Shops that machine long stainless vessels load them into CNC machines by crane and by hand, which ties up two people and damages flanges. They need an overhead gantry loader with six controlled axes that picks a vessel from a rack, aligns it and carries it nose first into a machine at the end of the gantry.

It goes into low, narrow halls with chips and coolant mist. The pieces arrive by forklift, and the shop's fitters assemble and repair it with plain machines. The load must stay up if power fails or if any single part of the lift's drive breaks. The vessel must stay held without power.

| Target or limit | Value |
|---|---|
| Yearly volume | 10 |
| Works cost without control cabinet | EUR 95,000 |
| Payload, centred 1.5 m from the nose | 500 kg |
| Vessel | 3.2 m long, 390 mm across; front flange 430 x 25 mm, M8 holes on 410 mm, half of them free |
| Nose reach beyond the frame's end | 1.3 m |
| Travel along / across / up | 5.5 / 1.5 / 0.9 m |
| Speed along and across / up | 0.4 m/s / 80 mm/s |
| Lowest vessel axis | 1.45 m |
| Turn inside the aisle / tip / roll | ±20° / ±40° / full turn |
| Hall's clear height | 5.0 m |
| Frame's floor area | 9.5 x 3.9 m |
| Mass | 6.5 t |
| Longest piece brought in | 4.5 m |
| Supply | 380 V three-phase, 13 kW |
| Full lifts in its life | 200,000 |

**Design reasoning**

**Reach costs a moment**

The vessel's nose has to pass the frame's end by 1.3 m. If the tipping axis crossed the load's centre, the nose would stand 1.5 m ahead of the mast. With the bridge at its far limit, 3.0 m from the middle, and the frame ending at 4.18 m, that gives only 0.3 m. I put the axis 1.2 m behind the load's centre, so the nose stands 2.7 m ahead and reaches 1.5 m past the frame. The price is a standing moment of 500 x 9.81 x 1.2 = 5.9 kN m, which sizes the pitch drive and the mast.

My mass estimates are 870 kg for the bridge, 440 for the trolley with the fixed mast stage, 330 for the moving stages, 300 for the yoke and 500 for the cradle. With the payload, 2.9 t moves along the hall and 2.07 t across it.

**A mast for a 5 m hall**

A rigid mast must still reach the trolley's deck, 4,185 mm up, at its lowest point. Raised by 0.9 m, its top would stand at 5,085 mm, which is too high. Two equal stages of 500 mm give 1.0 m of lift, and their rods rise to 4,749 mm on the top stops.

The mast hangs between two beams. Beside a single beam its axis would lie at least 325 mm out (half the beam, 100, plus half the mast plate, 225), and 20.3 kN there twists the beam with 6.6 kN m before the payload's overhang is added.

**Three tubes carry the overhang**

The mast's core is a telescopic electric cylinder with tubes of 172 x 150, 145 x 125 and 120 x 80 mm, turned from hollow bar, honed or ground, and hard chromed. The widest, the barrel, is of quenched and tempered 42CrMo4, the others of S355. They slide in PTFE-lined bushes and on PTFE bands. The payload's moment gives 5.9 kN m / 134,000 mm³ = 44 MPa in the sleeve's plain wall. At the ram's foot sixteen M10 holes leave 110,000 mm³, so it sees 54 MPa. Turned collars and flanges join the tubes without welds, which would pull honed bores out of round. A cage of hardened rods guides the plates.

A 40 x 10 ball screw turns a hollow 63 x 10 screw through sliding keys, so both stages move alike. The moving mass of 1.63 t puts 16 kN on the upper nut and at most as much on the lower: 32 kN x 10 mm / 2π = 51 N m before friction. The 3 kW servo gives 9.6 x 10 = 96 N m through its reducer. At 50 mm/s a stage, the screws turn at 300 rpm and the motor at 3,000.

A brake on the motor alone would drop the load if the belt broke. A second brake of 125 N m therefore sits on the screw itself. Its pillar stands inside the belt's loop, so the belt is changed while that brake holds.

**Long beams without a long mill**

Milling 4 m beams would strain the price at ten machines a year. Runways and bridge beams are boxes of folded S235 halves, 6 and 8 mm thick, whose fork-pocket windows are laser-cut while the sheet is flat. Ground flat bars are welded on top, then drilled in line, and rails and runway racks are shimmed level on them. Thin boxes also keep the mass down. Each runway comes in two 4 m halves, which are welded together in the hall where they meet over the middle column.

With the trolley at its end, one side carries (1,515 + 850) / 3,030 = 78% of the trolley's load, about 20 kN with half the bridge. On a 3.7 m span that is 18.6 kN m / 322,000 mm³ = 58 MPa in the runway.

**Two drives keep the bridge square**

One drive would have to pull that uneven load askew, so each end carriage has its own 2 kW servo, 25:1 reducer and module 4 pinion of 25 teeth. Half a metre a second needs 2,390 rpm. A stop in 50 mm is 2.5 m/s²; the heavier side then needs 2,050 kg x 2.5 = 5.1 kN, or 256 N m at the pinion. The reducer is rated at 330 N m and the drive peaks at 7 kN. The trolley's identical drive needs 2,070 x 2 = 4.1 kN for a stop in 62 mm. Screwed jack blocks set the mesh of all three.

**Turning, tipping and rolling**

*Yaw.* A trolley stop at 2 m/s² swings the payload with 500 x 1.2 x 2 = 1.2 kN m. The drive gives 1 kN m continuously and 2 at peak, through a sealed slewing ring with 99 outer teeth and a pinion of 28. That stop puts 1,200 x 28 / 99 = 340 N m on the reducer, just over its rated 330. With the load turned across the hall, a bridge stop at 2.5 m/s² asks 1.5 kN m, or 424 N m there, so the reducer's short-term rating has to be confirmed.

*Pitch.* A 2,400:1 cycloidal reducer rated at 9 kN m, 15 at peak, holds the 5.9 kN m. Its own bearings carry the drive side of the cradle. The idle side runs in a spherical roller bearing that floats 3 mm each way, so the welded yoke cannot squeeze it. The roll gearbox, about 78 kg, sits 1,035 mm behind the axis and pulls back with 0.8 kN m, against the carrier's own overhang.

*Roll.* The vessel lies on the axis; 3 mm off it asks 15 N m, and the carrier's unpaired spar, 16 kg at 230 mm, another 36. So a 1 kW servo through worm, bevel and ring gear is enough, at 1 kN m.

The cradle is bolted mostly from flat 20 mm aluminium plates, because its mass hangs on five of the six axes. The carrier inside is welded stainless, with two running rings of wear steel and with acetal pads and liners. The vessel slides in endwise with 3 mm of play all round; screws then set the pads, and a half-round clamp with eighteen M8 screws holds the flange without power.

**How ten a year are made**

Most structural pieces are laser-cut plate or sawn section, welded or screwed. On these, machining is kept to holes, seats, bores and the running rings' treads, after welding where weld pull matters. Made pairs that share dowels are clamped and reamed together, so their holes need not match beforehand. The bought worm gearbox sits on a round and a diamond pin instead. Castings and their patterns are avoided. Servos, reducers, rings, rails, racks and the screw set are bought.

**Leads through five axes**

Each servo's two leads run unbroken from couplings on one column. Three energy chains carry them along, across and down, and a loose spiral inside the yaw ring takes up the turn. Boxes hold only 24 V and safety circuits. Wipers and sealed rings keep chips out of the guides and slewing rings. The cylinder breathes through open holes, though, so coolant mist can reach its screws; filters there aren't in the model yet.

**Assembly and service**

Columns are levelled on eight M20 studs each. Then come the runways with their rails and racks, the cross ties, carriages, beams and trolley. The mast is built up from its middle plate, with the yaw ring on its foot, and raised into the trolley from below. The yoke follows, and last cradle, carrier and cables. A pump greases the runway racks; the trolley's felt pinion is greased by hand.

**Check against the brief**

- Volume: laser-cut and sawn pieces need no moulds or patterns at ten a year; met.
- Cost: not costed. Shimmed pads, flat plates and bought drives serve it; the sum, catchers included, is due before release.
- Payload: its moment takes 54 MPa of the ram's 345, and the runway sees 58 of 235. The yaw reducer's short-term rating is still open, and the whole load path is to be tested with a proof load.
- Vessel: 390 mm in liners of 396, with eighteen screws in the free half of its 36 holes; met.
- Picking from a rack: not shown. The carrier slides over the vessel with its open side down, so the rack must hold it from the front, past the cradle's closed bands; such a rack has to be worked out.
- Nose reach: 1.5 m; met.
- Along 6.1 m, up 1.0 m: met.
- Across: 1.7 m between columns. Beside a column, the pitch motor would touch with the trolley 760 mm from the middle on one side, and the angle sensor's lead at about 865 mm on the other. The controller stops it there at 710 and 790 mm: 1.5 m, with at least 50 mm clear; met. With each row of columns 50 mm further in, 710 + 815 = 1,525 mm would leave only 25 for both clearances. The price is longer beams and ties.
- Speeds: 0.5 m/s and 100 mm/s; met.
- Lowest axis: 1,285 mm; met.
- Turn: at ±20° with the trolley centred, the clamp's tip comes to 1,289 mm from the middle, and the columns begin at 1,425; met. The ring's full ±180° needs open bays. Where the load is drawn, it would touch a middle column at about 38°, so the model turns it only ±30°.
- Tip: ±45° on the axis, but the mast's chain hangs over the load. Straight ahead with the mast raised, the nose rises only about 12°, and at 20° of yaw the chain still hangs over the cradle; missed inside the aisle. The full angle needs the yaw turned further aside, past the model's 30° and so in an open bay: at 30° to the left the chain's post still stands 164 mm from the cradle's middle, within its half width of 305, and at 30° to the right the chain itself does, at 104 mm. The mast's chain and its post must leave the space over the load; their new place has to be worked out and may cost travel across. Nose down needs a raised mast.
- Roll: ±180°; met.
- Hall height: 4.75 m; met.
- Floor area: 8.36 x 3.54 m; met.
- Mass: estimated at 5.3 to 5.7 t; to be weighed.
- Longest piece: 4.0 m; met, at the price of welding the runway halves together in the hall.
- Supply: the motors add up to 13 kW at 380 V. Drive losses and the 24 V supply come on top, so with all motors at full power it would be missed. The controller therefore caps what the drives draw at 12 kW, losses included, and slows the axes to keep to it. The 24 V circuits are fused at 14 A in all, or 0.34 kW, and the remaining 1 kW covers them and the cabinet; met.
- Life: 200,000 lifts are 20 million screw turns. Under the hanging load alone, the top bearing gives (65/16)³ = 67 million and the upper screw 91. The belt's side pull takes part of the bearing's margin; met for these. Sliding bushes are to be tested.
- Holding the load: 125 N m against 51; met for power, and at rest for motor, reducer and belt. If one of these breaks in motion, the drive must notice the lost load and set the brake, as no sensor watches the screw's speed; to be tested. Missed for a broken screw, nut, screw bearing or key, which has no second load path above the bottom stops. Each stage needs a spring-applied catcher on its rods, tripped with the screw's brake by a speed sensor on that stage; catchers, rods, fixings, tubes and pitch reducer have to be sized for the jolt of the caught load, and the catchers add cost and mass.
- Holding the vessel: screwed; pads and liners keep it straight, and even its whole weight pulling along the screws would average only 4.9 kN / 18 = 0.27 kN per M8; met, but eighteen screws are slow.

The barrel's collar root is the mast's most stressed place, at an estimated 260 to 310 MPa in an emergency stop. It needs a strain-gauge test. S355 over 16 mm thick yields at 345, and a margin of 345 / 310 = 1.1 is too thin above a hanging load, so the barrel is of quenched and tempered 42CrMo4, dearer but with at least 500 / 310 = 1.6, 500 being its yield in bars of 160 to 250 mm. That covers yield only; the root's fatigue over 200,000 lifts must be calculated before release. The 3.2 m carrier, milled after welding, must go to a large boring mill. The light curtains only report position; walls and interlocked doors must close the sides.

The model that follows still lacks three changes, and all hold up its release:

1. Size the catchers and find room for them.
2. Re-route the mast's chain.
3. Fit filters to the cylinder's breathing holes.

design.py (build123d, millimetres) builds the pieces and their assembly, and ends with product, the parts list, where each made piece names the folder of its shop programs. Its other words: bodies: what moves as one, the first standing still; joins: how the copies of a body hold; joints: a tree, each at 0 in the pose drawn; couples: gears, screws, belts and cables; cables: drawn only; order: each copy with the way it comes from, and how far; show: about six seconds of the product at work; stands: false if it is held, hung or bolted down; mounted: what a wall, door or bench holds; prop: only held or worked on; yearly: how many are made in a year; spec: the ratings, loads, sizes and flows of such a product; drives: what moves each axis; tools: tool points with their payload; tolerances: datums, sizes and fits that matter, by piece. Part 1 of 5:

FILE: design.py
"""Six-axis overhead gantry loader: bridge, trolley, two-stage mast, and a yaw, pitch and roll head that carries a long vessel."""

import math
from contextlib import contextmanager

from build123d import *


# ---- Screws: pitch, clearance hole, head and key of ISO 4762; all are class 12.9, set with medium threadlocker
PITCH = {3: 0.5, 4: 0.7, 5: 0.8, 6: 1, 8: 1.25, 10: 1.5, 12: 1.75, 16: 2, 20: 2.5}
CLEAR = {3: 3.4, 4: 4.5, 5: 5.5, 6: 6.6, 8: 9, 10: 11, 12: 13.5, 16: 17.5, 20: 22}
HEAD = {3: (5.5, 2.5), 4: (7, 3), 5: (8.5, 4), 6: (10, 5), 8: (13, 6), 10: (16, 8), 12: (18, 10), 16: (24, 14)}
FIT = 0.04  # comes off a shaft or spigot that slides into an H7 bore
PILOT_PLAY = 0.16  # the same for a pilot that only centres
LEAD_IN, SEAT_LEAD_IN = 1, 0.5
PLATE, HEAVY = 20, 25  # the two usual plate thicknesses
NUT = {6: (10, 5.2), 8: (13, 6.8), 20: (30, 18)}  # ISO 4032: across flats, height
WIDE_WASHER = (28, 10.5, 4)  # DIN 6340 for M10
NIPPLE_HOLE, GREASE_WAY = 10, 5
FACING = 2  # milled off a plate where a slewing ring seats

# ---- Grease nipple M6, DIN 71412 A
GREASE_NIPPLE_D = 6  # thread, major diameter
GREASE_NIPPLE_DEEP = 5.5  # length of the thread
GREASE_NIPPLE_AF = 7  # hexagon, across flats
GREASE_NIPPLE_BODY = 3  # height of the hexagon
GREASE_NIPPLE_ANGLE = 0  # the head's lean from the thread's axis
GREASE_NIPPLE_Z = 3  # height at which the head's axis leaves the thread's
GREASE_NIPPLE_OUT = 0  # along the head's axis to its foot
GREASE_NIPPLE_HEAD = 6.5  # diameter of the head's bead, which the coupler grips


def grid(xs, ys):
    return [(x, y) for x in xs for y in ys]


def pair(half, middle=0):
    return (middle - half, middle + half)


def row(pitch, count, middle=0):
    return [middle + (k - (count - 1) / 2) * pitch for k in range(count)]


def polar(radius, angle):
    return (radius * math.cos(math.radians(angle)), radius * math.sin(math.radians(angle)))


def ring(diameter, count, start=0):
    return [polar(diameter / 2, start + 360 * k / count) for k in range(count)]


def around(centres, pattern):
    return [(x + u, y + v) for x, y in centres for u, v in pattern]


# ---- Pose and travel
BRIDGE_Y, TROLLEY_X, YAW_POSE = -1185, 30, -3
BRIDGE_TRAVEL, TROLLEY_TRAVEL = (-3100, 3000), pair(850)  # at the far buffers the mast's chain is still clear of the cross tie

# ---- Columns; in a column's own frame +x points out of the aisle
ROW_X, BAY = 1500, 3700
COLUMN_W, COLUMN_D, COLUMN_WALL = 150, 250, 6
FLOOR_W, FLOOR_L, FOOT_W, FOOT_L, FOOT_SHIFT, FOOT_Z = 410, 960, 340, 860, 35, 55
ANCHORS = grid(pair(175), pair(450))
STUDS, STUD_L = grid(pair(140), pair(390) + pair(200)), 140
RUNWAY_Z = 3180
CAP_W, CAP_L, CAP_SHIFT = 290, 600, 60
CAP_Z = RUNWAY_Z - HEAVY - PLATE
CAP_SCREWS = grid((-105, -15, 105), pair(260))
COLUMN_Z = FOOT_Z + HEAVY
COLUMN_L = CAP_Z - COLUMN_Z
LIFTING_HOLE, LIFTING_DROP = 75, 120
BRACE_L, BRACE_W, BRACE_D, BRACE_TOE, BRACE_T, BRACE_R, BRACE_LEAN = 1290, 110, 90, 25, 4, 5, 10
RIB_T, FOOT_RIB, CAP_RIB, RIB_NOSE, FOOT_RIB_Y = 10, (50, 380), (120, 240), 12, 90

# ---- Runways and cross ties
RUNWAY_L, RUNWAY_W, RUNWAY_H, RUNWAY_T, RUNWAY_R = 4000, 150, 250, 6, 8
POCKET_W, POCKET_H, POCKET_T, POCKET_AT, POCKET_PLAY = 180, 80, 4, 285, 0.2
DIAPHRAGM_T, DIAPHRAGM_IN, VENT = 8, 10, 20
PAD_STOCK, PAD_T, RAIL_PAD_W, RACK_PAD_W = 20, 19.6, 70, 30  # no mill here takes a whole beam, so rails and racks are shimmed level on ground pads
RUNWAY_TOP = RUNWAY_Z + RUNWAY_H + PAD_T
TIE, TIE_T, TIE_Y, TIE_FLANGE, TIE_FLANGE_T = 120, 4, 3895, 200, 12
TIE_Z = RUNWAY_Z + RUNWAY_H / 2
TIE_DROP = 30
TIE_SCREWS = grid(pair(82), pair(70))
TIE_L = 2 * (ROW_X - RUNWAY_W / 2 - 15 - TIE_FLANGE_T)
TIE_PAD_T = ROW_X - RUNWAY_W / 2 - TIE_FLANGE_T - TIE_L / 2

# ---- Size 45 profile rails (ISO 12090), module 4 racks and end stops
RAIL_W, RAIL_H, RAIL_WAIST, RAIL_SINK, RAIL_PITCH = 45, 38, 33, 17, 105
BLOCK_W, BLOCK_H, BLOCK_L, BLOCK_STEEL, BLOCK_GAP, BLOCK_THREAD = 86, 70, 139, 97, 9.5, 17
BLOCK_SCREWS = grid(pair(30), pair(30))
RAIL_X, RUNWAY_RAIL_L, BRIDGE_RAIL_L = 1515, 3890, 2720
RUNWAY_RAIL_HOLES = row(RAIL_PITCH, (RUNWAY_RAIL_L - 50) // RAIL_PITCH + 1)
BRIDGE_RAIL_HOLES = row(RAIL_PITCH, (BRIDGE_RAIL_L - 50) // RAIL_PITCH + 1)
DATUM_Y, DATUM_PROUD = -(RAIL_W + 8) / 2, 8  # the master rails are pushed against a row of dowels, reamed in line after welding
RUNWAY_DATUMS, BRIDGE_DATUMS = grid(RUNWAY_RAIL_HOLES[::4], (DATUM_Y,)), grid(BRIDGE_RAIL_HOLES[::5], (DATUM_Y,))
RACK_MODULE, RACK, RACK_LINE, RACK_HOLE_IN, RACK_SINK, RACK_DOWEL_IN = 4, 39, 35, 12, 9, 16
RACK_PITCH = 10 * math.pi * RACK_MODULE  # a screw at every tenth tooth
RACK_X, RUNWAY_RACK_L, BRIDGE_RACK_L = 1425, 7960, 2380  # RACK_X: the pitch line
RUNWAY_RACK_HOLES, BRIDGE_RACK_HOLES = row(RACK_PITCH, 64), row(RACK_PITCH, 18)
RUNWAY_RACK_DOWELS, BRIDGE_RACK_DOWELS = ([x for k in steps for x in pair(k * RACK_PITCH)] for steps in ((1, 15, 17, 31), (1, 8)))  # two in each length
STOP, STOP_H, STOP_W, STOP_GAP, STOP_SLOPE, STOP_SCREWS = 100, 125, 80, 5, 18, grid((35,), pair(20))
BUFFER_D, BUFFER_L, BUFFER_STUD, BUFFER_Z = 80, 40, 18, BLOCK_H + 12
STRIKER = (90, 80, 10)  # meets the buffer's whole face, 85 past the end of travel

# ---- Servos (130 flange, 110 spigot, 145 bolt circle) and reducers
SERVO, SPIGOT, SPIGOT_H, SERVO_FLANGE_T, SERVO_SHAFT, SERVO_SHAFT_L, SERVO_KEY = 130, 110, 6, 14, 22, 50, (6, 13.5)
SERVO_SCREWS = ring(145, 4, 45)
SERVO_L = {1: 170, 2: 210, 3: 240}  # by kW, with brake and encoder
SOCKET_D, SOCKET_H, POWER_BACK, ENCODER_BACK = 26, 24, 75, 22
REDUCER, REDUCER_L, REDUCER_FLANGE, REDUCER_FLANGE_T, ADAPTER_T = 120, 150, 124, 18, 20
SHAFT, SHAFT_KEY, SHOULDER, SHAFT_THREAD = 32, (10, 19), 40, 28  # key to DIN 6885: width, height over the axis
PINION_W, KEYWAY_TO, BACKLASH, WASHER_D, WASHER_T = 42, 19.3, 0.3, 50, 6
TRAVEL_TEETH, TRAVEL_SHAFT_L, TRAVEL_RATIO = 25, 95, 25
TRAVEL_R = RACK_MODULE * TRAVEL_TEETH / 2
FELT_TEETH, FELT_W, FELT_AXLE, FELT_STANDOFF = 17, 30, 12, 34
FELT_R = RACK_MODULE * FELT_TEETH / 2
CUBE, CUBE_HOLES, ELBOW_BEVEL = 130, grid(pair(50), pair(45)), 50
YAW_REDUCER, LIFT_REDUCER, ROLL_REDUCER = (150, 75), (320, 112), (190, 76)  # length of the round body, and of the shaft
SEAM, CLAMP_PORT = 1, 16  # the groove where two parts of a case meet; the plug over a reducer's clamping screw
JACK, JACK_GAP, JACK_Z, JACK_SCREW_L = (110, 20, 20), 6, 8, 40  # two jack screws push a drive into mesh, or its belt taut
JACK_SCREWS, JACK_FIXINGS = pair(40), grid(pair(18), (0,))

# ---- Bridge; y is measured from its middle
CARRIAGE_Z = RUNWAY_TOP + BLOCK_H
CARRIAGE_TOP = CARRIAGE_Z + HEAVY
CARRIAGE_IN, CARRIAGE_OUT, CARRIAGE_NOSE, CARRIAGE_NEAR, CARRIAGE_FAR = 1350, 1580, 1280, -740, 815
CARRIAGE_ENDS, CARRIAGE_STEP = (-660, 760), 1465  # beyond the blocks the plate is cut back to pass the end stops
SPINE, SPINE_T, SPINE_RISE, SPINE_SCREWS = (160, 90), 15, 15, row(115, 12)  # web on the carriage's outer edge: its depth, and that at its ends
MESH_PLAY = 2  # each way, for the bridge's reducers
BRIDGE_BLOCK_Y, BRIDGE_PINION_Y, BRIDGE_FELT_Y = 590, 630, 745
BEAM, BEAM_L, BEAM_T, BEAM_R, BEAM_Y = 200, 3100, 8, 10, 395
BEAM_Z = CARRIAGE_TOP + HEAVY
BEAM_TOP = BEAM_Z + BEAM + PAD_T
BEAM_FOOT, BEAM_FOOT_X, BEAM_FOOT_SCREWS = (210, 300), 1465, grid(pair(70), pair(127))
BRIDGE_RAIL_Y, BRIDGE_PAD_L = 355, 2980
RACK_LEDGE_W, BRIDGE_RACK_Y = 70, 516
TROLLEY_PINION_Z = BEAM_Z + BEAM + PAD_STOCK / 2 + RACK_HOLE_IN - RACK_LINE - TRAVEL_R
SHEET_T, SHEET_R = 3, 3
GUTTER_W, GUTTER_H, GUTTER_Z, GUTTER_SCREWS = 76, 35, 3595, grid(row(440, 6), (0,))
PUMP, PUMP_X, PUMP_Y, PUMP_Z, PUMP_PLATE, PUMP_SCREWS = (130, 120, 190), 1470, 800, 3760, (170, 320), grid(pair(72), (75,))
PUMP_NOTCH = 55  # passes over the end stop
SWITCH_Y, SWITCH, SWITCH_Z, SWITCH_PLATE, SWITCH_PLATE_T = (-60, -230), (40, 70, 30), 3455, (70, 130), 5
SWITCH_SCREWS, SWITCH_PLATE_SCREWS = [(-12, 25), (12, -25)], grid(pair(22), (CARRIAGE_Z + HEAVY / 2 - SWITCH_Z,))
DOG, DOG_Y, DOG_Z = (230, 30), (-3415, 3025), 3385  # they trip the switches 80 before the buffers and hold them tripped
TROLLEY_SWITCHES, TROLLEY_DOG_X = grid(pair(140), (470,)), 1070  # the dogs trip the switches 5 past each end of travel
PROXIMITY, PROXIMITY_L, PROXIMITY_HEAD = 18, 60, 15  # M18 x 1

# ---- Energy chains
LINK, CHAIN_W, CHAIN_H, CHAIN_SIDE, CHAIN_BAR, CHAIN_END = 75, 130, 60, 10, (26, 6), 60
CHAIN_SCREWS, CHAIN_PIVOT = grid(pair(15, 50), pair(40)), 44
WIDE_BEND, TIGHT_BEND = 6, 5  # links in the half turn
WIDE_LOOP, TIGHT_LOOP = (LINK / math.tan(math.pi / 2 / n) for n in (WIDE_BEND, TIGHT_BEND))
CHAINS = {"Runway": (17, WIDE_BEND, 29), "Bridge": (12, TIGHT_BEND, 13), "Mast": (1, WIDE_BEND, 21)}  # links before, in and after the bend
CHAIN_PLAY = 0.5  # over the trough's floor
BRACKET, BRACKET_T, BRACKET_SCREWS = (80, 20, 50), 2, grid(pair(25), (12,))  # one each side of a chain's fixed link
BRACKET_Y = CHAIN_W / 2 + CHAIN_PLAY
FIXED_END_SCREWS = [(u, side * (BRACKET_Y + v)) for side in (-1, 1) for u, v in BRACKET_SCREWS]
FIXED_END = {name: LINK * (second - first) for name, (first, _, second) in CHAINS.items()}
RUNWAY_CHAIN_Z = RUNWAY_Z + SHEET_T + CHAIN_PLAY + CHAIN_H / 2 + WIDE_LOOP
TROUGH_X, TROUGH_W, TROUGH_H, TROUGH_L, TROUGH_Y = 1700, 185, 90, 1850, -2000
TROUGH_ARM, TROUGH_ARM_Y = (340, 60), (-2330, -900)
TOW_ARM, RUNWAY_CHAIN_Y = (180, 80), -50
TOW_ARM_X = CARRIAGE_OUT + SPINE_T + TOW_ARM[0] / 2
TRAY_Y, TRAY_L, TRAY_H, TRAY_FOOT, TRAY_W = -765, 2520, 100, 65, 185
TRAY_ARM, TRAY_ARM_T, TRAY_ARM_X, TRAY_SCREWS, TRAY_SPARES = (100, 365), 15, (-1210, 0, 1210), grid(pair(28), pair(78)), grid(pair(28), (155, 230))
CHAIN_ARM_X, CHAIN_ARM_W, CHAIN_ARM_L, CHAIN_ARM_LIP, CHAIN_ARM_T, CHAIN_ARM_R, CHAIN_ARM_Y = 305, 190, 460, 110, 10, 12, -635
CHAIN_ARM_SCREWS = grid(pair(60, CHAIN_ARM_X), (-425,))
MAST_CHAIN_X, MAST_CHAIN_Y, MAST_CHAIN_Z = -35, 660, 2440
POST, POST_T, POST_L, POST_ARM_L, POST_PLATE, POST_PLATE_T = 50, 3, 260, 410, (150, 220), 10
POST_GUSSET, POST_GUSSET_DROP = (45, 45), 10
POST_X, POST_FOOT_Y = MAST_CHAIN_X - CHAIN_H / 2 - POST_PLATE_T - POST / 2, 335
POST_FOOT, POST_FOOT_SHIFT, POST_FOOT_HOLES = (90, 120), -20, grid((-28,), pair(40))
POST_SCREWS = around([(POST_X + POST_FOOT_SHIFT, POST_FOOT_Y)], POST_FOOT_HOLES)
HANGER, HANGER_T, HANGER_X = (260, 110), 10, MAST_CHAIN_X + WIDE_LOOP + CHAIN_H / 2 + CHAIN_PLAY
HANGER_FACE = 190  # the width that takes the chain's brackets

# ---- Trolley; x and y are measured from the mast's axis
SHOE_Z = BEAM_TOP + BLOCK_H
TRAY_Z = SHOE_Z - TIGHT_LOOP - CHAIN_PLAY - SHEET_T
SHOE_L, SHOE_IN, NEAR_SHOE_OUT, FAR_SHOE_OUT, TROLLEY_BLOCK_X = 760, 255, 445, 584, 310
FAR_SHOE_NOSE = 580  # its corners are cut back to pass the bridge's servos
DECK_Z, DECK_LEFT, DECK_RIGHT, DECK_W = 4160, -280, 425, 600
DECK_TOP = DECK_Z + HEAVY
WEB_T, WEB_IN, CROSS_WEB_H = 12, 15, 150
WEB_H = DECK_Z - SHOE_Z - HEAVY
APRON_W, APRON_T, APRON_DROP, APRON_CORNER, APRON_WINDOW = 320, 15, 125, 50, 130
APRON_HOLES = grid(row(16, 3, 82), pair(6, -112))
ADJUSTER, ADJUSTER_T, ADJUSTER_SCREWS = (230, 190), 12, grid(pair(92), row(60, 3))
ADJUSTER_SLOT, ADJUSTER_TRAVEL = 12.5, 5
TROLLEY_FELT_X = -135

# ---- Mast
MAST, FOOT_NOSE = 450, 400
FOOT_PLATE_Z, MIDDLE_Z, LOWER_HEAD_Z, GUIDE_Z, UPPER_HEAD_Z = 2195, 2735, 2895, 3295, 3440
STAGE_RANGE, TRIP, OVERTRAVEL = (-50, 450), 3, 10  # the switches trip, and the stop rings meet, so far past each end
STAGE_STOPS = (STAGE_RANGE[0] - OVERTRAVEL, STAGE_RANGE[1] + OVERTRAVEL)
GUIDE_WAIST, MIDDLE_WAIST = (70, 10), (115, 30)  # half length and depth of the notches in the plates' near and far edges
CORNER_RODS, TIE_RODS = grid(pair(180), pair(180)), grid(pair(105), pair(185))
CENTRE_RODS, INNER_RODS = grid((0,), pair(140)), grid(pair(105), pair(70))
CORNER_ROD_L, CORNER_ROD_BORE, THIN_ROD_L = 1530, 26, 720
UPPER_HEAD, LOWER_HEAD = (305, 440), ((142, 95), (50, 192))
HEAD_PASS = 5  # the lower crosshead's room in the guide frame
COLLAR_H, COLLAR_FLANGE_T, COLLAR_HUB, COLLAR_CIRCLE, COLLAR_RIM, SET_SCREW_Z = 30, 10, 16, 28, 40, 21  # hub, circle and rim: over the rod's diameter
ROD_THREAD = 28
BUSH = {25: (40, 59, 50, 8, 51, 5), 30: (45, 64, 58, 10, 60, 6), 40: (60, 80, 75, 13, 78, 8)}  # sizes of LMK: outside, length, square, flange, bolt circle, screw
PLAIN_BUSH = 28
STOP_RINGS = {  # rod, outside and length of the buffer rings that end each stage's travel
    "Upper top stop": (25, 40, DECK_Z - COLLAR_H - (UPPER_HEAD_Z + BUSH[25][1] - BUSH[25][3]) - STAGE_STOPS[1]),
    "Upper bottom stop": (25, 40, UPPER_HEAD_Z - BUSH[25][3] - (GUIDE_Z + PLATE + COLLAR_H) + STAGE_STOPS[0]),
    "Lower top stop": (30, 44, MIDDLE_Z - BUSH[30][3] - (FOOT_PLATE_Z + PLATE + COLLAR_H) - STAGE_STOPS[1]),
    "Lower bottom stop": (30, 44, LOWER_HEAD_Z - COLLAR_H - (MIDDLE_Z + BUSH[30][1] - BUSH[30][3]) + STAGE_STOPS[0])}
TOP_SWITCH_Z = UPPER_HEAD_Z + PLATE + STAGE_RANGE[1] + TRIP  # it looks through the far web at the upper crosshead
WEB_SWITCH = (-(DECK_LEFT + DECK_RIGHT) / 2, TOP_SWITCH_Z - DECK_Z + WEB_H / 2)
LOW_SWITCH_Z = MIDDLE_Z + PLATE + CORNER_ROD_L + STAGE_RANGE[0] - TRIP  # it loses sight of a corner rod's top end
SWITCH_STAND, SENSING_GAP = (50, 70), 5

# ---- Telescopic cylinder, screwed together from turned and honed tubes; each runs in a PTFE-lined bush and on its piston's PTFE band, which carry the overhung load
BARREL, SLEEVE, RAM = (172, 150), (145, 125), (120, 80)  # outside and bore
BARREL_COLLAR, SLEEVE_COLLAR = (186, 35), (151, 6)  # turned on the tubes, which hang or carry by them
BARREL_ROOT_R = 2  # under the barrel's collar, which takes the mast's whole moment
COLLAR_NIP = 0.15  # each collar stands so far proud of its recess, and the screws clamp it
SLEEVE_DOWEL, SLEEVE_DOWEL_HOLE, SLEEVE_DOWELS = (5, 12), 8, ring(136, 2, 90)  # they hold the sleeve against the upper nut's torque
TUBE_FLANGE_T, CROSSHEAD_BORE = 25, 180
BARREL_Z, SLEEVE_Z, RAM_Z = 3275, MIDDLE_Z - SLEEVE_COLLAR[1], FOOT_PLATE_Z + PLATE + TUBE_FLANGE_T
SLEEVE_TOP, RAM_TOP = 3638, 2984
TUBE_BUSH_L, BAND_W, BAND_T, GUIDE_PLAY = {SLEEVE: 60, RAM: 50}, 25, 2.5, 0.08  # wrapped bushes to ISO 3547, guide bands to ISO 10766
BARREL_FLANGE, BARREL_FLANGE_T, BARREL_SCREWS, BARREL_THREAD = 225, 50, ring(203, 12, 15), 25
RAM_FLANGE, RAM_SCREWS, RAM_END_SCREWS, RAM_PILOT, RAM_SPIGOT_L, RAM_SOCKET = 180, ring(156, 12, 15), ring(100, 16, 11.25), 130, 5, 8
GLAND_H, BARREL_GLAND_SCREWS, RAM_GLAND, RAM_GLAND_SCREWS = 12, ring(162, 6), 174, ring(163, 6)
WIPER_RIM, WIPER_SEAT, WIPER_H = 8, 5, 7
OUTER_SCREW, INNER_SCREW, SCREW_LEAD = 63, 40, 10
OUTER_SCREW_Z, INNER_SCREW_Z, SCREW_HEAD, DRIVE_KEYS = 2905, 3470, (76, 8), (46, 8, 45)  # keys: across both, width, length
CUP_Z, CUP_FLOOR, CUP_RIM, CUP_SCREWS = 3545, 8, 15, ring(135, 12)
CUP_TOP = SLEEVE_TOP + CUP_RIM
PISTON_H, PISTON_SPIGOT, WELL, WELL_FLOOR, WELL_DRAINS = 30, 8, 118, 12, ring(82, 2, 90)
UPPER_NUT, UPPER_NUT_FLATS = (63, 93, 93, 14), 70  # DIN 69051-5 form B: body, length, flange, its thickness
UPPER_NUT_SCREWS = [polar(39, end + angle) for end in (0, 180) for angle in row(30, 4)]
LOWER_NUT, LOWER_NUT_KEY, NUT_SOCKET, NUT_CAP_T, LOWER_NUT_SCREWS = (90, 90), (6, 47.5), 10, 10, ring(105, 12, 15)  # a cylindrical nut: body, length
RAM_PISTON_H = LOWER_NUT[1] - NUT_SOCKET
NUT_PORT_X, WELL_PORT_X = 36, -55  # where the grease reaches the lower nut, and drops into the piston's well
CUP_BEARING, TOP_BEARING, TRUNNION_BEARING = (65, 100, 23), (30, 72, 38), (60, 110, 34)  # bore, outside, width
LOCK_NUT, LOCKING_Z = (45, 16, 1.5), 11  # outside, height, pitch; height of its two locking screws
HOUSING_FLANGE_T, HOUSING_H, HOUSING_CAP, CAP_T, HOUSING_CAP_SCREWS = 15, 48, 110, 6, ring(90, 4, 45)
PULLEY_TEETH, BELT_PITCH, BELT_L, BELT_W, BELT_T, PULLEY_D, SCREW_END, SCREW_KEY = 44, 8, 920, 36, 3, 110.7, 25, (8, 15.5)
LIFT_DRIVE_X = (BELT_L - PULLEY_TEETH * BELT_PITCH) / 2
PULLEY_Z = DECK_Z - ADJUSTER_T + LIFT_REDUCER[1] - PINION_W
LIFT_ADJUSTER_SCREWS = [(LIFT_DRIVE_X + y, x) for x, y in ADJUSTER_SCREWS]
BREATHERS, BREATHER = ring(86, 2, 90), 5
GUARD_L, GUARD_W, GUARD_H, GUARD_T, GUARD_R, GUARD_POST_L = 520, 240, 115, 2, 2, 120
GUARD_X, GUARD_POSTS, LIFT_RATIO = 130, grid((-100, 375), pair(90)), 10
GUARD_TOP = DECK_TOP + GUARD_POST_L + GUARD_T
# The brake holds the screw itself. Its pillar stands inside the belt's loop, so a belt is changed over the brake while that holds the load
BRAKE_D, BRAKE_H, BRAKE_HUB_L, BRAKE_SPIGOT, BRAKE_SCREWS, BRAKE_PLATE_T = 190, 75, 70, (80, 3), ring(170, 3), 15
PILLAR, PILLAR_X, PILLAR_SCREWS, PILLAR_DOWELS = (90, 80, 85), 165, grid(pair(30), pair(26)), grid(pair(30), (0,))
BRAKE_Z = DECK_TOP + PILLAR[2] + BRAKE_PLATE_T
SCREW_TOP, SCREW_KEY_L = PULLEY_Z + PINION_W + BRAKE_HUB_L, 100

# ---- Yaw ring and yoke
RING_MODULE, RING_H, RING_STEP, RING_RACE = 5, 56, 12, 414
YAW_TEETH, YAW_PINION_TEETH, YAW_BORE, YAW_RATIO = 99, 28, 344, 100
ROLL_TEETH, ROLL_PINION_TEETH, ROLL_OUTSIDE, BEVEL_RATIO, WORM_RATIO = 67, 18, 484, 3, 50
YAW_INNER_SCREWS, YAW_OUTER_SCREWS, RING_THREAD = ring(368, 12, 15), ring(455, 12, 15), 25  # twelve holes of each circle are drawn
ROLL_INNER_SCREWS, ROLL_OUTER_SCREWS = ring(375, 12, 15), ring(460, 12, 15)
YAW_PINION_Y = RING_MODULE * (YAW_TEETH + YAW_PINION_TEETH) / 2
ROLL_PINION_X = -RING_MODULE * (ROLL_TEETH - ROLL_PINION_TEETH) / 2
INNER_RING_D, OUTER_RING_PILOT = RING_RACE - 8, 410  # the diameters by which the rings are centred
TURNTABLE_D, TURNTABLE_BORE = 500, 170
TURNTABLE_SEAT, TURNTABLE_RELIEF, TURNTABLE_HOLES = 478, 5, ring(260, 4)  # outside its seat the plate is milled clear of the pinion
CABLE_HOLE, CABLE_HOLE_X = 60, -135
YAW_RING_Z = FOOT_PLATE_Z + FACING - RING_H
TURNTABLE_Z = YAW_RING_Z + FACING - HEAVY
ROD_SCREW_SINK = (20, 4)  # keeps the corner screws' heads off the ring's teeth
RISER, RISER_Y = (400, 40, 35), 95
SADDLE, SADDLE_SCREWS, ACCESS = (630, 260), grid(pair(290), row(60, 4)), 26
YOKE_TOP = TURNTABLE_Z - RISER[2] - HEAVY
YOKE_X, YOKE_W, YOKE_D, YOKE_BEAM, YOKE_STUB, YOKE_GAP, YOKE_R = 45, 810, 250, 125, 305, 670, 40
YOKE_IN = YOKE_W / 2 - HEAVY
CHEEK_T, BELLY_T = 10, 5
PITCH_Z, PITCH_RATIO = 1385, 2400
LEG_L = YOKE_TOP - PITCH_Z
DRIVE_BOSS, CYCLO_D, CYCLO_SPIGOT, CYCLO_FLANGE_T, CYCLO_NOSE, CYCLO_SCREWS = 440, 420, 350, 25, 95, ring(390, 16)
HUB_D, HUB_BORE, HUB_SCREWS, CYCLO_OUTPUT = 450, 120, ring(250, 12, 15), 300
HUB_WASHER = (300, 200, 8)  # spreads the screws' load on the aluminium
HUB_RECESS, HUB_DOWELS, HUB_HOLES = HEAVY - PLATE, ring(250, 2), ring(335, 4, 45)  # the disc is centred on the reducer's output and dowelled to the side plate
IDLE_BOSS, PILLOW_D, PILLOW_FLANGE, PILLOW_FLANGE_T, PILLOW_H, PILLOW_SCREWS = 200, 130, 180, 12, 46, ring(155, 6)
TRUNNION_FLANGE, TRUNNION_FLANGE_T, TRUNNION_NECK, TRUNNION_SCREWS = 150, 15, 72, ring(120, 6)
TRUNNION_DOWELS, TRUNNION_FLOAT = ring(120, 2, 30), 3  # the bearing's outer ring floats so far each way
TRUNNION_SEAT = YOKE_W / 2 + PILLOW_FLANGE_T - TRUNNION_FLOAT - TRUNNION_BEARING[2]
HOLDER_T, HOLDER_H, HOLDER_BOSS, HOLDER_SPIGOT, HOLDER_SCREWS = 8, 18, 16, (20, 4), ring(42, 3)  # the trunnion's washer centres the sensor's magnet
COVER_T, COVER_H, SENSOR_D, SENSOR_THREAD, MAGNET = 8, 26, 40, 20, (6, 5)

# ---- Cradle; measured from the crossing of the pitch and roll axes
CRADLE_W, CRADLE_REAR, CRADLE_FRONT, CRADLE_LOW, CRADLE_HIGH = 610, -1100, 1450, -270, 255
CRADLE_IN = CRADLE_W / 2 - PLATE
CYCLO_FACE = CRADLE_W / 2 + PLATE - YOKE_W / 2  # the pitch reducer's output, from its mounting face
BAND_TOP, BAND_SAG, BAND_DEPTH, BAND_SEAT = -225, -370, 62, 75
BAND_Y = (CRADLE_REAR, 560, CRADLE_FRONT - PLATE)
CORNER, CORNER_ALONG, CORNER_ACROSS = (70, 70, 40), ((20, 8), (52, 8)), ((-16, -9), (16, -9))
CORNER_Z = CRADLE_LOW + CORNER[2] / 2
STRAP_W, STRAP_T, STRAP_Y, STRAP_SCREWS = 80, 12, (-1060, -560, 1410), grid(pair(CRADLE_W / 2 - PLATE / 2), pair(22))
BULKHEAD_Y, BULKHEAD_BORE, BULKHEAD_RIM, BULKHEAD_EAR = -780, 350, 500, 75
CORNERS = [(BAND_Y[0] + PLATE, 1, CORNER_Z), (BAND_Y[1] + PLATE, 1, CORNER_Z), (BAND_Y[2], -1, CORNER_Z),
           (BULKHEAD_Y, -1, CORNER_Z), (BULKHEAD_Y, -1, CRADLE_HIGH - CORNER[2] / 2 - 5)]  # face of the cross plate, side of the block, height
WORM_Y = BULKHEAD_Y - ROLL_REDUCER[0] - CUBE / 2
WORM_CENTRES, WORM_BOX, WORM_STANDOFF, WORM_NOSE, WORM_SCREWS = 150, (280, 200, 170), 45, 170, grid(pair(45), pair(95))
WORM_SHAFT, WORM_DOWELS = 50, grid((0,), pair(95))  # a round dowel below, a diamond pin above
DIAMOND_SHANK, DIAMOND_HEAD = (8, 15), (9.8, 19)  # the head is shut in between the side plate and the floor of the gearbox's hole
DIAMOND_PRESS, DIAMOND_LAND, DIAMOND_WAIST = 0.02, 2.5, 7.5
COUPLING, COUPLING_HUB, COUPLING_GAP, COUPLING_HOLE = (80, 114), 45, 2, 86  # jaw coupling size 38, between the worm gearbox and the bevel reducer
REAR_PLATE_T, REAR_PLATE_SCREWS, TARGET, TARGET_T, TARGET_SCREWS = 10, grid(pair(50), (45,)), (130, 90), 4, grid((-CRADLE_W / 2 + PLATE / 2,), pair(33, -15))
REAR_OUTLINE = [(40, 65), (-130, 65), (-130, 125), (-210, 125), (-210, 30), (-305, 30), (-305, -60), (-210, -60), (-210, -140),
                (-140, -140), (-140, -230), (90, -140), (90, -120), (40, -120)]
REAR_PORTS = [(5, 28, 50), (5, -82, 50), (8, -27, 28)]
LOAD_SENSOR_AT = (-40, -27)
REAR_WINDOWS = [(-165, -35, 50, 125), (-170, 92, 56, 42)]
RUNNER_D, RUNNER_Y, ROLLER_D, ROLLER_W, ROLLER_ANGLE = 510, (330, 880), 52, 24, 36
ROLLER_X, ROLLER_Z = polar((RUNNER_D + ROLLER_D) / 2 + 0.05, ROLLER_ANGLE)
ROLLER_STUD_L, ROLLER_THREAD_L, THIN_NUT_H = 41, 17, 10
STEM_D, STEM_FLAT, STEM_FLAT_L, STEM_TIP, STEM_PROUD = 40, 14, 48, 19, 22
STEM_Y = [y + ROLLER_W / 2 + 1 + STEM_FLAT for y in RUNNER_Y]
STEM_L = CRADLE_W / 2 + STEM_PROUD - ROLLER_X + STEM_TIP
OVAL_D, OVAL_END, OVAL_T, OVAL_SCREWS = 64, 30, 12, grid((0,), pair(42))

# ---- Carrier and vessel
VESSEL_D, VESSEL_FLANGE, VESSEL_FLANGE_T, VESSEL_REAR, VESSEL_FACE, VESSEL_WALL, VESSEL_CONE = 390, 430, 25, -420, 2510, 3, 130
VESSEL_BOLTS = ring(410, 36, 5)
CLAMP_SCREWS = [(x, z) for x, z in VESSEL_BOLTS if x > 0]
CLAMP_T, CLAMP_BORE, CLAMP_BACK = 10, 376, [(60, 215), (240, 160), (240, 45), (400, 45)]
CARRIER_Y = BULKHEAD_Y + PLATE + RING_H
CARRIER_BORE, CARRIER_D, BASE_RING_BORE, BASE_RING_T = 400, 494, 352, 15
LOADING_PLAY = 3  # all round the vessel, in liners, end rib and backed-off pads
SPAR_W, SPAR_H, SPAR_T, SPAR_R, SPAR_ANGLES = 60, 30, 4, 230, (90, 0, -90)
RUNNER_T, RUNNER_HOLES = 12, ring(450, 4, 45)  # the holes hold a ring down while it is milled
SPAR_ENDS = [(CARRIER_Y - FACING + BASE_RING_T, RUNNER_Y[0] - RUNNER_T / 2), (RUNNER_Y[0] + RUNNER_T / 2, RUNNER_Y[1] - RUNNER_T / 2),
             (RUNNER_Y[1] + RUNNER_T / 2, VESSEL_FACE - RUNNER_T)]
LINER, LINER_LEAD_IN = (460, VESSEL_D + 2 * LOADING_PLAY, 10), (4, 30)  # lead-in: width, degrees
LINER_SCREWS = [polar(218, corner + angle) for corner in range(45, 360, 90) for angle in pair(15)]
RIB_Y = row(360, 4, 1690)
PAD, PAD_RAMP, PAD_SCREWS, PAD_AHEAD = (90, 50), (4, 15), grid(pair(22), (0,)), 65  # ramp: height, degrees
PAD_H = SPAR_R - SPAR_H / 2 - VESSEL_D / 2 - LOADING_PLAY
THRUST_D, THRUST_T, THRUST_PRESS = 25, 6, 0.08  # a disc in each pad's back spreads its set screw's load on the acetal
LOAD_Y, PAYLOAD = 1200, 500

# ---- Electrics
BOX, BOX_WALL, BOX_LID_T, BOX_SCREWS, LID_SCREWS, BOX_GLANDS = (160, 120, 60), 3, 4, grid(pair(92), (0,)), grid(pair(72), pair(52)), row(32, 4)
GLAND_L, GLAND_BORE = 20, 21
EARTH_SCREW = (92, -35)  # beside each box, on bare metal
BOX_HOLES = BOX_SCREWS + [EARTH_SCREW]
TERMINALS, TERMINAL_Z, TERMINAL_PITCH, TERMINAL_SCREWS = (120, 44, 36), 10, 8, grid(pair(67), (0,))
BOARD, BOARD_Z, BOARD_SCREWS, BOARD_PLUGS = (90, 50, 1.6), 40, grid(pair(39), pair(18)), {"trunk": -21, "angle": -24, "load": 24}
BASE_BOX_Z, STOP_BUTTON_Z, TROLLEY_BOX_Y, YOKE_BOX_Z = 2350, 1500, 445, 1975
BUTTON_BOX, BUTTON_X, BUTTON_SCREWS = (68, 68, 53), 22, grid((0,), pair(44))  # one on each column
SCANNER, SCANNER_WINDOW, SCANNER_Z, SCANNER_SCREWS = (112, 135, 111), 50, 210, grid(pair(66), (0,))  # it scans 250 above the floor
SHELF, SHELF_T, SHELF_Z = (250, 100), 6, 2700  # carries the servo leads' couplings
SHELF_HOLES, LEAD_THREAD, LEAD_COUPLING_H = grid(row(34, 7), pair(18)), 25, 45
CURTAIN, CURTAIN_X, CURTAIN_Z, CURTAIN_SCREWS = (35, 1300, 40), -42, 2080, grid((0,), pair(665))
CURTAIN_SLOT = 10  # the bar hangs by its upper bracket, and is ordered with a slotted lower one


# ======== Shared features

def holes(points, diameter, top=0, depth=None):
    """Holes along z in the part being built: right through, or down from the face at top."""
    if depth is None:
        with Locations(*[(x, y, top) for x, y in points]):
            Hole(diameter / 2)
    else:
        with Locations(*[(x, y, top - depth / 2) for x, y in points]):
            Cylinder(diameter / 2, depth, mode=Mode.SUBTRACT)


def side_holes(mouths, outward, diameter, depth):
    """Holes into a side face of the part being built."""
    with Locations(*[Plane(Vector(mouth) - Vector(outward) * depth / 2, z_dir=outward) for mouth in mouths]):
        Cylinder(diameter / 2, depth, mode=Mode.SUBTRACT)


def pointed_holes(mouths, out, diameter, depth):
    """Blind holes that end in a 118 degree drill point."""
    side_holes(mouths, out, diameter, depth)
    with Locations(*[Plane(Vector(mouth) - Vector(out) * depth, z_dir=-Vector(out)).location for mouth in mouths]):
        Cone(diameter / 2, 0, 0.3 * diameter, align=(Align.CENTER, Align.CENTER, Align.MIN), mode=Mode.SUBTRACT)


def disc(diameter, z0, z1, mode=Mode.ADD, at=((0, 0),)):
    with Locations(*[(x, y, (z0 + z1) / 2) for x, y in at]):
        Cylinder(diameter / 2, abs(z1 - z0), mode=mode)


def slab(length, width, z0, z1, mode=Mode.ADD, at=((0, 0),)):
    with Locations(*[(x, y, (z0 + z1) / 2) for x, y in at]):
        Box(length, width, abs(z1 - z0), mode=mode)


def outline(points, plane=Plane.XY, radius=0):
    """A sketch through the corners, counter-clockwise whichever way they are listed."""
    area = sum(a[0] * b[1] - b[0] * a[1] for a, b in zip(points, points[1:] + points[:1]))
    with BuildSketch(plane, mode=Mode.PRIVATE) as sketch:
        Polygon(*(points if area > 0 else points[::-1]), align=None)
        if radius:
            fillet(sketch.vertices(), radius)
    return sketch.sketch


def lathe_section(steps):
    """The half section of a round piece, from (diameter, z) corners."""
    return outline([(d / 2, z) for d, z in steps], Plane.XZ)


def plate_outline(length, width, radius=5, middle=(0, 0)):
    with BuildSketch(mode=Mode.PRIVATE) as sketch:
        with Locations(middle):
            RectangleRounded(length, width, radius)
    return sketch.sketch


def tube_section(width, height, wall):
    with BuildSketch(mode=Mode.PRIVATE) as sketch:
        RectangleRounded(width, height, 2 * wall)
        RectangleRounded(width - 2 * wall, height - 2 * wall, wall, mode=Mode.SUBTRACT)
    return sketch.sketch


def folded_section(web, leg, thickness, radius, sides=(-1, 1)):
    """A bent channel or angle across x: the web lies on z = 0, and a leg stands up on each of the sides."""
    low, high = (side * web / 2 if side in sides else side * web for side in (-1, 1))
    with BuildSketch(Plane.YZ, mode=Mode.PRIVATE) as sketch:
        with Locations(((low + high) / 2, leg)):
            RectangleRounded(high - low, 2 * leg, radius + thickness)
            RectangleRounded(high - low - 2 * thickness, 2 * (leg - thickness), radius, mode=Mode.SUBTRACT)
        Rectangle(web, 2 * leg, mode=Mode.INTERSECT)
    return sketch.sketch


def gear_section(module, teeth, thinning=BACKLASH, addendum=1.0, dedendum=1.25):
    """Involute teeth of 20 degrees with the root fillets that a hob leaves, one of them on +x."""
    pitch, pressure = module * teeth / 2, math.radians(20)
    base, tip, root = pitch * math.cos(pressure), pitch + addendum * module, pitch - dedendum * module
    start = math.hypot(base, pitch * math.sin(pressure) - dedendum * module / math.sin(pressure))  # of the involute
    hob_tip = math.pi * module / 4 - dedendum * module * math.tan(pressure) + thinning / 2
    rolls = [share * math.sqrt(start ** 2 - root ** 2) for share in (0, 0.65)]
    fillet_points = [(math.hypot(root, roll), 180 / teeth - math.degrees((hob_tip - roll) / pitch + math.atan(roll / root))) for roll in rolls]

    def half_angle(radius):
        roll = math.acos(min(base / radius, 1))
        return math.degrees((math.pi * module / 2 - thinning) / (2 * pitch) + math.tan(pressure) - pressure - math.tan(roll) + roll)

    edges, step = [], 360 / teeth
    for k in range(teeth):
        for side in (-1, 1):
            flank = [polar(r, k * step + side * half_angle(r)) for r in (start, (start + tip) / 2, tip)]
            edges.append(Edge.make_three_point_arc(*flank))
            edges.append(Edge.make_three_point_arc(*[polar(r, k * step + side * angle) for r, angle in fillet_points], flank[0]))
        edges.append(Edge.make_three_point_arc(*[polar(tip, k * step + side * half_angle(tip)) for side in (-1, 0, 1)]))
        edges.append(Edge.make_line(polar(root, k * step + fillet_points[0][1]), polar(root, (k + 1) * step - fillet_points[0][1])))
    face = Face(Wire(edges))
    return face if face.normal_at().Z > 0 else -face


def key(size, z0, z1, mode=Mode.ADD):
    """A parallel key on +x, or its keyway."""
    width, reach = size
    width, reach = (width - FIT, reach) if mode == Mode.ADD else (width, reach + 0.3)
    slab(reach, width, z0, z1, mode, at=[(reach / 2, 0)])


def collar_screws(rod):
    return ring(rod + COLLAR_CIRCLE, 4, 0 if rod == 25 else 45)


def bush_screws(rod):
    return ring(BUSH[rod][4], 4, 45)


def collar_seats(centres, rod):
    holes(centres, CLEAR[10])
    holes(around(centres, collar_screws(rod)), 6)


def seats(centres, diameter, mouth):
    """Machined bores through a plate, with a lead-in on the face at that height."""
    holes(centres, diameter)
    wide, narrow = diameter / 2 + SEAT_LEAD_IN, diameter / 2 - SEAT_LEAD_IN
    with Locations(*[(x, y, abs(mouth - SEAT_LEAD_IN)) for x, y in centres]):
        Cone(*((narrow, wide) if mouth else (wide, narrow)), 2 * SEAT_LEAD_IN, mode=Mode.SUBTRACT)


def bush_seats(centres, rod, mouth):
    seats(centres, BUSH[rod][0], mouth)
    holes(around(centres, bush_screws(rod)), BUSH[rod][5])


def reducer_seat(centre, mouth):
    seats([centre], SPIGOT, mouth)
    holes(around([centre], SERVO_SCREWS), CLEAR[10])


def jack_fixings(edge, toward):
    """The screws of a jack block that pushes the middle of that edge toward an angle."""
    back = JACK_GAP + JACK[1] / 2
    return around(around([edge], [polar(-back, toward)]), [polar(u, toward - 90) for u, _ in JACK_FIXINGS])


def hexagon(across, z0, z1):
    with BuildSketch(Plane.XY.offset(z0), mode=Mode.PRIVATE) as sketch:
        RegularPolygon(across / 2, 6, major_radius=False)
    extrude(sketch.sketch, z1 - z0)


def grease_way(rim, port, level, face):
    """From a nipple's thread in the rim, inward along x, and out through the face at that height."""
    out = math.copysign(1, rim)
    side_holes([(rim, 0, level)], (out, 0, 0), 6, NIPPLE_HOLE)
    side_holes([(rim, 0, level)], (out, 0, 0), GREASE_WAY, abs(rim - port))
    pointed_holes([(port, 0, face)], (0, 0, math.copysign(1, face - level)), GREASE_WAY + 2, abs(face - level) + 3)


# ======== Columns

def make_floor_plate():
    with BuildPart() as plate:
        extrude(plate_outline(FLOOR_W, FLOOR_L), PLATE)
        holes(STUDS, 20)
        holes(ANCHORS, CLEAR[20])  # for M20 floor anchors
    return plate.part


def make_foot_plate():
    with BuildPart() as plate:
        extrude(plate_outline(FOOT_W, FOOT_L, 15), HEAVY)
        holes(STUDS, CLEAR[20])
        holes([(-FOOT_SHIFT, 0)], 2 * VENT)  # drains the column
    return plate.part


def column(tapped):
    """tapped: (x, y, height, thread) of holes in its walls."""
    with BuildPart() as tube:
        extrude(tube_section(COLUMN_W, COLUMN_D, COLUMN_WALL), COLUMN_L)
        side_holes([(COLUMN_W / 2, 0, COLUMN_L - LIFTING_DROP)], (1, 0, 0), LIFTING_HOLE, COLUMN_W)
        for x, y, z, thread in tapped:
            side_holes([(x, y, z - COLUMN_Z)], (int(2 * x / COLUMN_W), int(2 * y / COLUMN_D), 0), thread, COLUMN_WALL)
    return tube.part


def curtain_holes(sides):
    return [(CURTAIN_X, side * COLUMN_D / 2, CURTAIN_Z + z, 6) for side in sides for _, z in CURTAIN_SCREWS]


def button_holes(sides):
    return [(BUTTON_X, side * COLUMN_D / 2, STOP_BUTTON_Z + z, 5) for side in sides for _, z in BUTTON_SCREWS]


def scanner_holes():
    return [(-COLUMN_W / 2, y, SCANNER_Z + z, 6) for y, z in SCANNER_SCREWS]


def make_column():
    return column(button_holes((-1, 1)) + scanner_holes())


def make_curtain_column():
    return column(curtain_holes((-1, 1)) + button_holes((-1, 1)) + scanner_holes())


def make_supply_column():
    box = [(COLUMN_W / 2, -v, BASE_BOX_Z + u, 6) for u, v in BOX_HOLES]
    return column(curtain_holes((-1,)) + button_holes((-1,)) + box)


def make_connector_shelf():
    with BuildPart() as plate:
        slab(*SHELF, 0, SHELF_T)
        holes(SHELF_HOLES, LEAD_THREAD)
    return plate.part


def brace_leg():
    """The free edge of a leg: it lies on the foot plate at one end and against the column at the other."""
    slope, rest = math.tan(math.radians(BRACE_LEAN)), BRACE_D - BRACE_TOE
    return [(0, BRACE_TOE), (rest * slope, BRACE_D), (BRACE_L - rest / slope, BRACE_D), (BRACE_L, BRACE_TOE)]


def make_brace():
    side = [(BRACE_L, 0), (0, 0)] + brace_leg()
    with BuildPart() as brace:  # a folded channel, as the saw can't mitre a tube so flat
        extrude(folded_section(BRACE_W, BRACE_D, BRACE_T, BRACE_R), BRACE_L)
        extrude(outline(side, Plane.XZ), BRACE_W, both=True, mode=Mode.INTERSECT)
    return brace.part


def rib(reach, height):
    with BuildPart() as plate:
        extrude(outline([(0, 0), (reach, 0), (reach, RIB_NOSE), (RIB_NOSE, height), (0, height)]), RIB_T)
    return plate.part


def make_foot_rib():
    return rib(*FOOT_RIB)


def make_cap_rib():
    return rib(*CAP_RIB)

def cap_plate(thickness, hole):
    with BuildPart() as plate:
        extrude(plate_outline(CAP_W, CAP_L), thickness)
        holes(CAP_SCREWS, hole)
    return plate.part


def make_column_cap():
    return cap_plate(PLATE, CLEAR[16])


def make_runway_seat():
    return cap_plate(HEAVY, 16)


# ======== Runways, ties and bridge beams

def half_shell(length, width, height, thickness, radius):
    with BuildPart() as shell:
        extrude(folded_section(height, width / 2, thickness, radius), length / 2, both=True)
        with BuildSketch():
            with Locations(*grid(pair(POCKET_AT), (0,))):
                RectangleRounded(POCKET_W + POCKET_PLAY, POCKET_H + POCKET_PLAY, 2 * POCKET_T)
        extrude(amount=thickness, mode=Mode.SUBTRACT)
    return shell.part


def make_runway_shell():
    return half_shell(RUNWAY_L, RUNWAY_W, RUNWAY_H, RUNWAY_T, RUNWAY_R)


def make_beam_shell():
    return half_shell(BEAM_L, BEAM, BEAM, BEAM_T, BEAM_R)


def box_tube(width, height, wall, length):
    with BuildPart() as tube:
        extrude(tube_section(width, height, wall), length)
    return tube.part


def make_runway_pocket():
    return box_tube(POCKET_W, POCKET_H, POCKET_T, RUNWAY_W)


def make_beam_pocket():
    return box_tube(POCKET_W, POCKET_H, POCKET_T, BEAM)


def diaphragm(width, height, wall, radius):
    with BuildPart() as plate:
        extrude(plate_outline(width - 2 * wall - POCKET_PLAY, height - 2 * wall - POCKET_PLAY, radius + 1), DIAPHRAGM_T)
        holes([(0, 0)], VENT)
    return plate.part


def make_runway_diaphragm():
    return diaphragm(RUNWAY_W, RUNWAY_H, RUNWAY_T, RUNWAY_R)


def make_beam_diaphragm():
    return diaphragm(BEAM, BEAM, BEAM_T, BEAM_R)


def make_runway_rail_pad():
    """It has the dowels' holes on both sides, so that the same pad, turned round, fits either of the runway's halves."""
    rail = (RUNWAY_RAIL_L - RUNWAY_L) / 2
    with BuildPart() as pad:
        slab(RUNWAY_L, RAIL_PAD_W, 0, PAD_T)
        holes([(rail + x, 0) for x in RUNWAY_RAIL_HOLES], 12)
        holes([(rail + x, side * y) for x, y in RUNWAY_DATUMS for side in (-1, 1)], 8)
        holes(around([(rail + RUNWAY_RAIL_L / 2 + STOP_GAP, 0)], STOP_SCREWS), 12)
    return pad.part


def on_rack_pad(along_runway):
    return [(x - RUNWAY_L / 2, 0) for x in along_runway if x > 0]


def make_runway_rack_pad():
    with BuildPart() as pad:
        slab(RUNWAY_L, RACK_PAD_W, 0, PAD_T)
        holes(on_rack_pad(RUNWAY_RACK_HOLES + RUNWAY_RACK_DOWELS), 8)
    return pad.part


def make_bridge_rail_pad():
    with BuildPart() as pad:
        slab(BRIDGE_PAD_L, RAIL_PAD_W, 0, PAD_T)
        holes(grid(BRIDGE_RAIL_HOLES, (0,)), 12)
        holes(BRIDGE_DATUMS, 8)
        holes([(end * (BRIDGE_RAIL_L / 2 + STOP_GAP + x), y) for end in (-1, 1) for x, y in STOP_SCREWS], 12)
    return pad.part


def make_rack_ledge():
    with BuildPart() as ledge:
        slab(BRIDGE_RACK_L, RACK_LEDGE_W, 0, PAD_STOCK)
        side_holes([(x, RACK_LEDGE_W / 2, PAD_STOCK / 2) for x in BRIDGE_RACK_HOLES], (0, 1, 0), 8, 22)
        pointed_holes([(x, RACK_LEDGE_W / 2, PAD_STOCK / 2) for x in BRIDGE_RACK_DOWELS], (0, 1, 0), 8, 22)
    return ledge.part


def make_cross_tie():
    return box_tube(TIE, TIE, TIE_T, TIE_L)


def make_tie_flange():
    with BuildPart() as flange:
        extrude(plate_outline(TIE_FLANGE, TIE_FLANGE), TIE_FLANGE_T)
        holes(TIE_SCREWS, CLEAR[12])
        holes([(0, 0)], VENT)
    return flange.part


def make_tie_pad():
    with BuildPart() as pad:
        extrude(plate_outline(TIE_FLANGE + 20, TIE_FLANGE), TIE_PAD_T)
        holes(TIE_SCREWS, 12)
    return pad.part


def make_end_stop():
    top = STOP - STOP_H * math.tan(math.radians(STOP_SLOPE))
    with BuildPart() as stop:
        extrude(outline([(0, 0), (STOP, 0), (top, STOP_H), (0, STOP_H)], Plane.XZ), STOP_W / 2, both=True)
        holes(STOP_SCREWS, CLEAR[12])
        side_holes([(0, 0, BUFFER_Z)], (-1, 0, 0), 12, BUFFER_STUD + 4)
    return stop.part


def make_striker():
    with BuildPart() as pad:
        slab(*STRIKER[:2], 0, STRIKER[2])
    return pad.part


def make_switch_dog():
    length, reach = DOG
    with BuildPart() as dog:
        extrude(outline([(-length / 2, 0), (length / 2, 0), (length / 2 - reach * 1.5, reach), (reach * 1.5 - length / 2, reach)]), RIB_T)
    return dog.part


def make_trough():
    with BuildPart() as trough:
        extrude(folded_section(TROUGH_W, TROUGH_H, SHEET_T, SHEET_R), TROUGH_L / 2, both=True)
        holes(around([(BRIDGE_Y + RUNWAY_CHAIN_Y + FIXED_END["Runway"] - TROUGH_Y - TROUGH_L / 2, 0)], FIXED_END_SCREWS), CLEAR[6])
    return trough.part


def make_trough_arm():
    with BuildPart() as arm:
        extrude(plate_outline(*TROUGH_ARM), DIAPHRAGM_T)
    return arm.part


# ======== Bridge

def make_end_carriage():
    """Drawn where the right one lies; the left one is the same plate turned over."""
    nose, drive = BEAM_Y - BEAM / 2, RACK_X - TRAVEL_R
    corners = [(CARRIAGE_IN, CARRIAGE_NEAR), (CARRIAGE_STEP, CARRIAGE_NEAR), (CARRIAGE_STEP, CARRIAGE_FAR), (CARRIAGE_NOSE, CARRIAGE_FAR),
               (CARRIAGE_NOSE, nose), (CARRIAGE_IN, nose - CARRIAGE_IN + CARRIAGE_NOSE)]
    with BuildPart() as plate:
        extrude(outline(corners, radius=12), HEAVY)
        slab(CARRIAGE_OUT - CARRIAGE_STEP, CARRIAGE_ENDS[1] - CARRIAGE_ENDS[0], 0, HEAVY, at=[((CARRIAGE_OUT + CARRIAGE_STEP) / 2, sum(CARRIAGE_ENDS) / 2)])
        holes([(drive, BRIDGE_PINION_Y)], SPIGOT + 2 * MESH_PLAY)
        holes(around([(drive, BRIDGE_PINION_Y)], SERVO_SCREWS), CLEAR[10] + 2 * MESH_PLAY)
        holes(jack_fixings((drive - REDUCER_FLANGE / 2, BRIDGE_PINION_Y), 0), 8)
        holes([(RACK_X - FELT_R, BRIDGE_FELT_Y)], 10)
        holes(around(grid((RAIL_X,), pair(BRIDGE_BLOCK_Y)), BLOCK_SCREWS), CLEAR[10])
        holes(around(grid((BEAM_FOOT_X,), pair(BEAM_Y)), BEAM_FOOT_SCREWS), 16)
        holes([(BEAM_FOOT_X + v, -u) for u, v in BOX_HOLES], 6)
        side_holes([(CARRIAGE_IN, y + u, HEAVY / 2) for y in SWITCH_Y for u, _ in SWITCH_PLATE_SCREWS], (-1, 0, 0), 6, 18)
        side_holes([(CARRIAGE_OUT, y, HEAVY / 2) for y in SPINE_SCREWS], (1, 0, 0), 10, ROD_THREAD)
    return plate.part


def make_carriage_web():
    """Keeps the carriage flat on its blocks; the origin lies in the middle of its row of screws."""
    top, (deep, shallow) = HEAVY / 2 + SPINE_RISE, SPINE
    half = [(-CARRIAGE_ENDS[0], top), (-CARRIAGE_ENDS[0], top - shallow), (BEAM_Y + BEAM / 2, top - deep)]
    with BuildPart() as plate:
        extrude(outline(half + [(-x, y) for x, y in half[::-1]]), SPINE_T)
        holes(grid(SPINE_SCREWS, (0,)), CLEAR[10])
    return plate.part


def make_jack_block():
    """It pushes toward +y."""
    length, width, height = JACK
    with BuildPart() as block:
        slab(length, width, 0, height)
        holes(JACK_FIXINGS, CLEAR[8])
        side_holes([(x, width / 2, JACK_Z) for x in JACK_SCREWS], (0, 1, 0), 8, width)
    return block.part


def make_tow_arm():
    with BuildPart() as arm:
        slab(*TOW_ARM, 0, RIB_T)
        holes([(TROUGH_X - TOW_ARM_X + v, RUNWAY_CHAIN_Y + u) for u, v in CHAIN_SCREWS], 8)
    return arm.part


def make_pump_plate():
    width, height = PUMP_PLATE
    with BuildPart() as plate:
        slab(width, height, 0, RIB_T, at=[(0, height / 2)])
        slab(width, 2 * PUMP_NOTCH, 0, RIB_T, Mode.SUBTRACT, at=[(PUMP_X - CARRIAGE_STEP - width / 2, 0)])
        holes(around([(0, PUMP_Z - CARRIAGE_TOP)], PUMP_SCREWS), 6)
    return plate.part


def make_switch_plate():
    width, height = SWITCH_PLATE
    with BuildPart() as plate:
        extrude(plate_outline(width, height, middle=(0, CARRIAGE_TOP - SWITCH_Z - height / 2)), SWITCH_PLATE_T)
        holes(SWITCH_PLATE_SCREWS, CLEAR[6])
        holes(SWITCH_SCREWS, 4)
    return plate.part


def make_beam_foot():
    with BuildPart() as foot:
        extrude(plate_outline(*BEAM_FOOT), HEAVY)
        holes(BEAM_FOOT_SCREWS, CLEAR[16])
    return foot.part


def make_gutter():
    with BuildPart() as gutter:
        extrude(folded_section(GUTTER_W, GUTTER_H, SHEET_T, SHEET_R), BRIDGE_RACK_L / 2, both=True)
        holes(GUTTER_SCREWS, 5)  # drains, shut by screws
    return gutter.part


def make_tray_arm():
    """The origin lies under the middle of the chain."""
    width, length = TRAY_ARM
    with BuildPart() as arm:
        slab(width, length, 0, TRAY_ARM_T, at=[(0, -BEAM_Y - BEAM / 2 - TRAY_Y - length / 2)])
        holes(TRAY_SCREWS + TRAY_SPARES, 6)
    return arm.part


def make_tray_angle():
    with BuildPart() as angle:
        extrude(folded_section(TRAY_FOOT, TRAY_H, SHEET_T, SHEET_R, sides=(1,)), TRAY_L / 2, both=True)
        screws = around(grid(TRAY_ARM_X, (0,)), TRAY_SCREWS) + around(grid(pair(TROLLEY_X + CHAIN_ARM_X + FIXED_END["Bridge"]), (0,)), FIXED_END_SCREWS)
        holes([(x, y - (TRAY_W - TRAY_FOOT) / 2) for x, y in screws if y > 0], CLEAR[6])
    return angle.part


# ======== Trolley

def shoe(side, reach, points, diameter):
    with BuildPart() as plate:
        extrude(plate_outline(SHOE_L, reach - SHOE_IN, middle=(0, side * (reach + SHOE_IN) / 2)), HEAVY)
        holes(around(grid(pair(TROLLEY_BLOCK_X), (side * BRIDGE_RAIL_Y,)), BLOCK_SCREWS), CLEAR[10])
        holes(points, diameter)
    return plate.part


def make_near_shoe():
    return shoe(-1, NEAR_SHOE_OUT, CHAIN_ARM_SCREWS, CLEAR[8])
